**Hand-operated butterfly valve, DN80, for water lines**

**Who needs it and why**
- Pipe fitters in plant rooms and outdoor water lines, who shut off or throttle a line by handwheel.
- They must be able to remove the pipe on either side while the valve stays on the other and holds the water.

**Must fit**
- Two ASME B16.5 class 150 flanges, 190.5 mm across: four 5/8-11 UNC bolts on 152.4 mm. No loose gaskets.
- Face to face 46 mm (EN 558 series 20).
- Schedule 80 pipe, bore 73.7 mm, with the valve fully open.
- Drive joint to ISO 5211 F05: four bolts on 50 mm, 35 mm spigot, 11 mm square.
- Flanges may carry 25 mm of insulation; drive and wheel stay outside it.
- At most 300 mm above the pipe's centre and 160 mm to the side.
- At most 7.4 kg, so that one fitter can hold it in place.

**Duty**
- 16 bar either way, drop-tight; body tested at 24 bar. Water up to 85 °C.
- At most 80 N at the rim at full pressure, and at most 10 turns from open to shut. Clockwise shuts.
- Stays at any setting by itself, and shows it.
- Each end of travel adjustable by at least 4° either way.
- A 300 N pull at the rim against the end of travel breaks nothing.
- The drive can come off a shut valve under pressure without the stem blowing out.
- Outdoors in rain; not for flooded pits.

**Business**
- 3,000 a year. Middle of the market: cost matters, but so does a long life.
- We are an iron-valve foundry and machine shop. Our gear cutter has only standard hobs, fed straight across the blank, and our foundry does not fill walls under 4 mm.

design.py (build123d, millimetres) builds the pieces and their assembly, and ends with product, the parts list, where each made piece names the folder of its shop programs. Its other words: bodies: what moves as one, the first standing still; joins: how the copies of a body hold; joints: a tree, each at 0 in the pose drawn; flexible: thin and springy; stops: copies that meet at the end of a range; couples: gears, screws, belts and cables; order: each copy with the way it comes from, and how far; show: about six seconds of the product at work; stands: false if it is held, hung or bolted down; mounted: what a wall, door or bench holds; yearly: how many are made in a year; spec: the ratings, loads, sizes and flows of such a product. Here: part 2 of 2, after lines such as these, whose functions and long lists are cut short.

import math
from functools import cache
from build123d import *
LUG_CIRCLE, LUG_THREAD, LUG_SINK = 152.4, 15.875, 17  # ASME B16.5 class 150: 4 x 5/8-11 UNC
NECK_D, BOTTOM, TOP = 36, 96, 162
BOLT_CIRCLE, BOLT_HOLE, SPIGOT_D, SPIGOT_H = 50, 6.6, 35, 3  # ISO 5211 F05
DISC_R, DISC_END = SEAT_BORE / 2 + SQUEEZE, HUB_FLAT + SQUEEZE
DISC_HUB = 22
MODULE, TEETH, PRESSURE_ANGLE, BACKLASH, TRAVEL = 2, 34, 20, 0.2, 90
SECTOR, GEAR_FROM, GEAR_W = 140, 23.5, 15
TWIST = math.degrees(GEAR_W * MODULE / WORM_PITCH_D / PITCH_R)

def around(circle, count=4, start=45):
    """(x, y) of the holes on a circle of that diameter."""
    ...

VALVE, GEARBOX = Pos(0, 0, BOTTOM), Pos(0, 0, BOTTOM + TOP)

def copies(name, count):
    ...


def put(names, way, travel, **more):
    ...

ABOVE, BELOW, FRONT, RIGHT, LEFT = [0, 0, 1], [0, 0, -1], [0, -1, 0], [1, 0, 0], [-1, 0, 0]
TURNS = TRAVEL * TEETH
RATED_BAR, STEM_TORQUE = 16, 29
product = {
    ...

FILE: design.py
    "order": [
        {"put": ["Body-1"]},
        put("Foot bush-1", ABOVE, 235),
        put("Neck bush-1", ABOVE, 115),
        put("Top bush-1", ABOVE, 40),
        put("Seat-1", FRONT, 60),  # it is folded oval to pass the rib
        put("Disc-1", FRONT, 50),  # it goes in edgewise and is then turned shut
        {"group": "stem", "steps": [{"put": ["Stem-1"]}, put(copies("Stem O-ring", 2), ABOVE, 135), put("Circlip-1", ABOVE, 50)]},  # pliers spread the clip
        put("@stem", ABOVE, 240),
        put("Retaining washer-1", ABOVE, 50),
        put("Bore circlip-1", ABOVE, 50),  # pliers close the clip
        {"group": "gearbox", "steps": [
            {"put": ["Gear housing-1"]},
            put(copies("Dowel", 2), ABOVE, 15),
            put("Shaft bush-1", LEFT, 25),
            put("Shaft bush-2", RIGHT, 25),
            *[{"put": [f"Thrust washer-{k}", f"Thrust bearing-{k}"], "path": [[x, 0, 0], [0, 0, 50]]} for k, x in ((1, 20), (2, -20))],
            put("Worm-1", ABOVE, 50),
            put("Input shaft-1", RIGHT, 95),
            put("Worm pin-1", ABOVE, 45),
            put("Shaft seal-1", RIGHT, 85),
            put("End cap-1", LEFT, 20),
            {"group": "quadrant", "steps": [{"put": ["Quadrant-1"]}, put("Foot O-ring-1", BELOW, 15), put("Head O-ring-1", ABOVE, 15), put("Core plug-1", ABOVE, 15)]},
            put("@quadrant", ABOVE, 65, lead=360 * GEAR_W / TWIST, at=list(GEARBOX.position)),
            put("Gasket-1", ABOVE, 20),  # after the gears are packed with grease, which is no piece
            put("Cover-1", ABOVE, 20),
            put(copies("Cover screw", 4), ABOVE, 25),
            put("Pointer-1", ABOVE, 15),
            put(copies("Pointer screw", 2), ABOVE, 15),
            put("Handwheel-1", RIGHT, 40),
            put("Wheel pin-1", FRONT, 40),
        ]},
        put("@gearbox", ABOVE, 50),
        *[step for k, (x, y) in enumerate(around(BOLT_CIRCLE), 1) for step in (
            {"group": f"bolt {k}", "steps": [{"put": [f"Flange bolt-{k}"]}, put(f"Spring washer-{k}", ABOVE, 25)]},
            {"put": [f"@bolt {k}"], "path": [[0, 0, -20.6], [0, 3 * y, 0]]})],
        put(copies("Stop screw", 2), FRONT, 55),
        put(copies("Lock screw", 2), FRONT, 20),
    ],
    "show": [{"move": {"handwheel": TURNS}, "seconds": 3.5, "steady": True}, {"move": {"handwheel": 0}, "seconds": 3, "steady": True}],
    "stands": False,
    "mounted": ["Body-1"],
    "spec": {
        "grams": 7400,
        "mates": [["Body-1", f"PCD {LUG_CIRCLE}"], ["Body-1", "5/8-11"], ["Body-1", f"PCD {BOLT_CIRCLE}"]],
        "work": [{"drive": "handwheel", "by": "hand", "out": "disc", "travel": TRAVEL, "newtons": 1000 * STEM_TORQUE}],  # N mm
        "loads": [{"in": "Body-1", "bar": RATED_BAR}, {"joint": "disc", "newton_metres": STEM_TORQUE},
                  {"on": "Disc-1", "newtons": round(RATED_BAR / 10 * math.pi * DISC_R**2, -1), "way": [0, 1, 0], "at": [0, -DISC_HUB / 2, BOTTOM]}],
        "flows": [{"of": "water", "bar": RATED_BAR, "in": [20, -22, BOTTOM], "out": [20, 22, BOTTOM], "open": {"handwheel": TURNS}, "shut": {"handwheel": 0}, "bore": 28}],  # on each side of the hub
    },
}
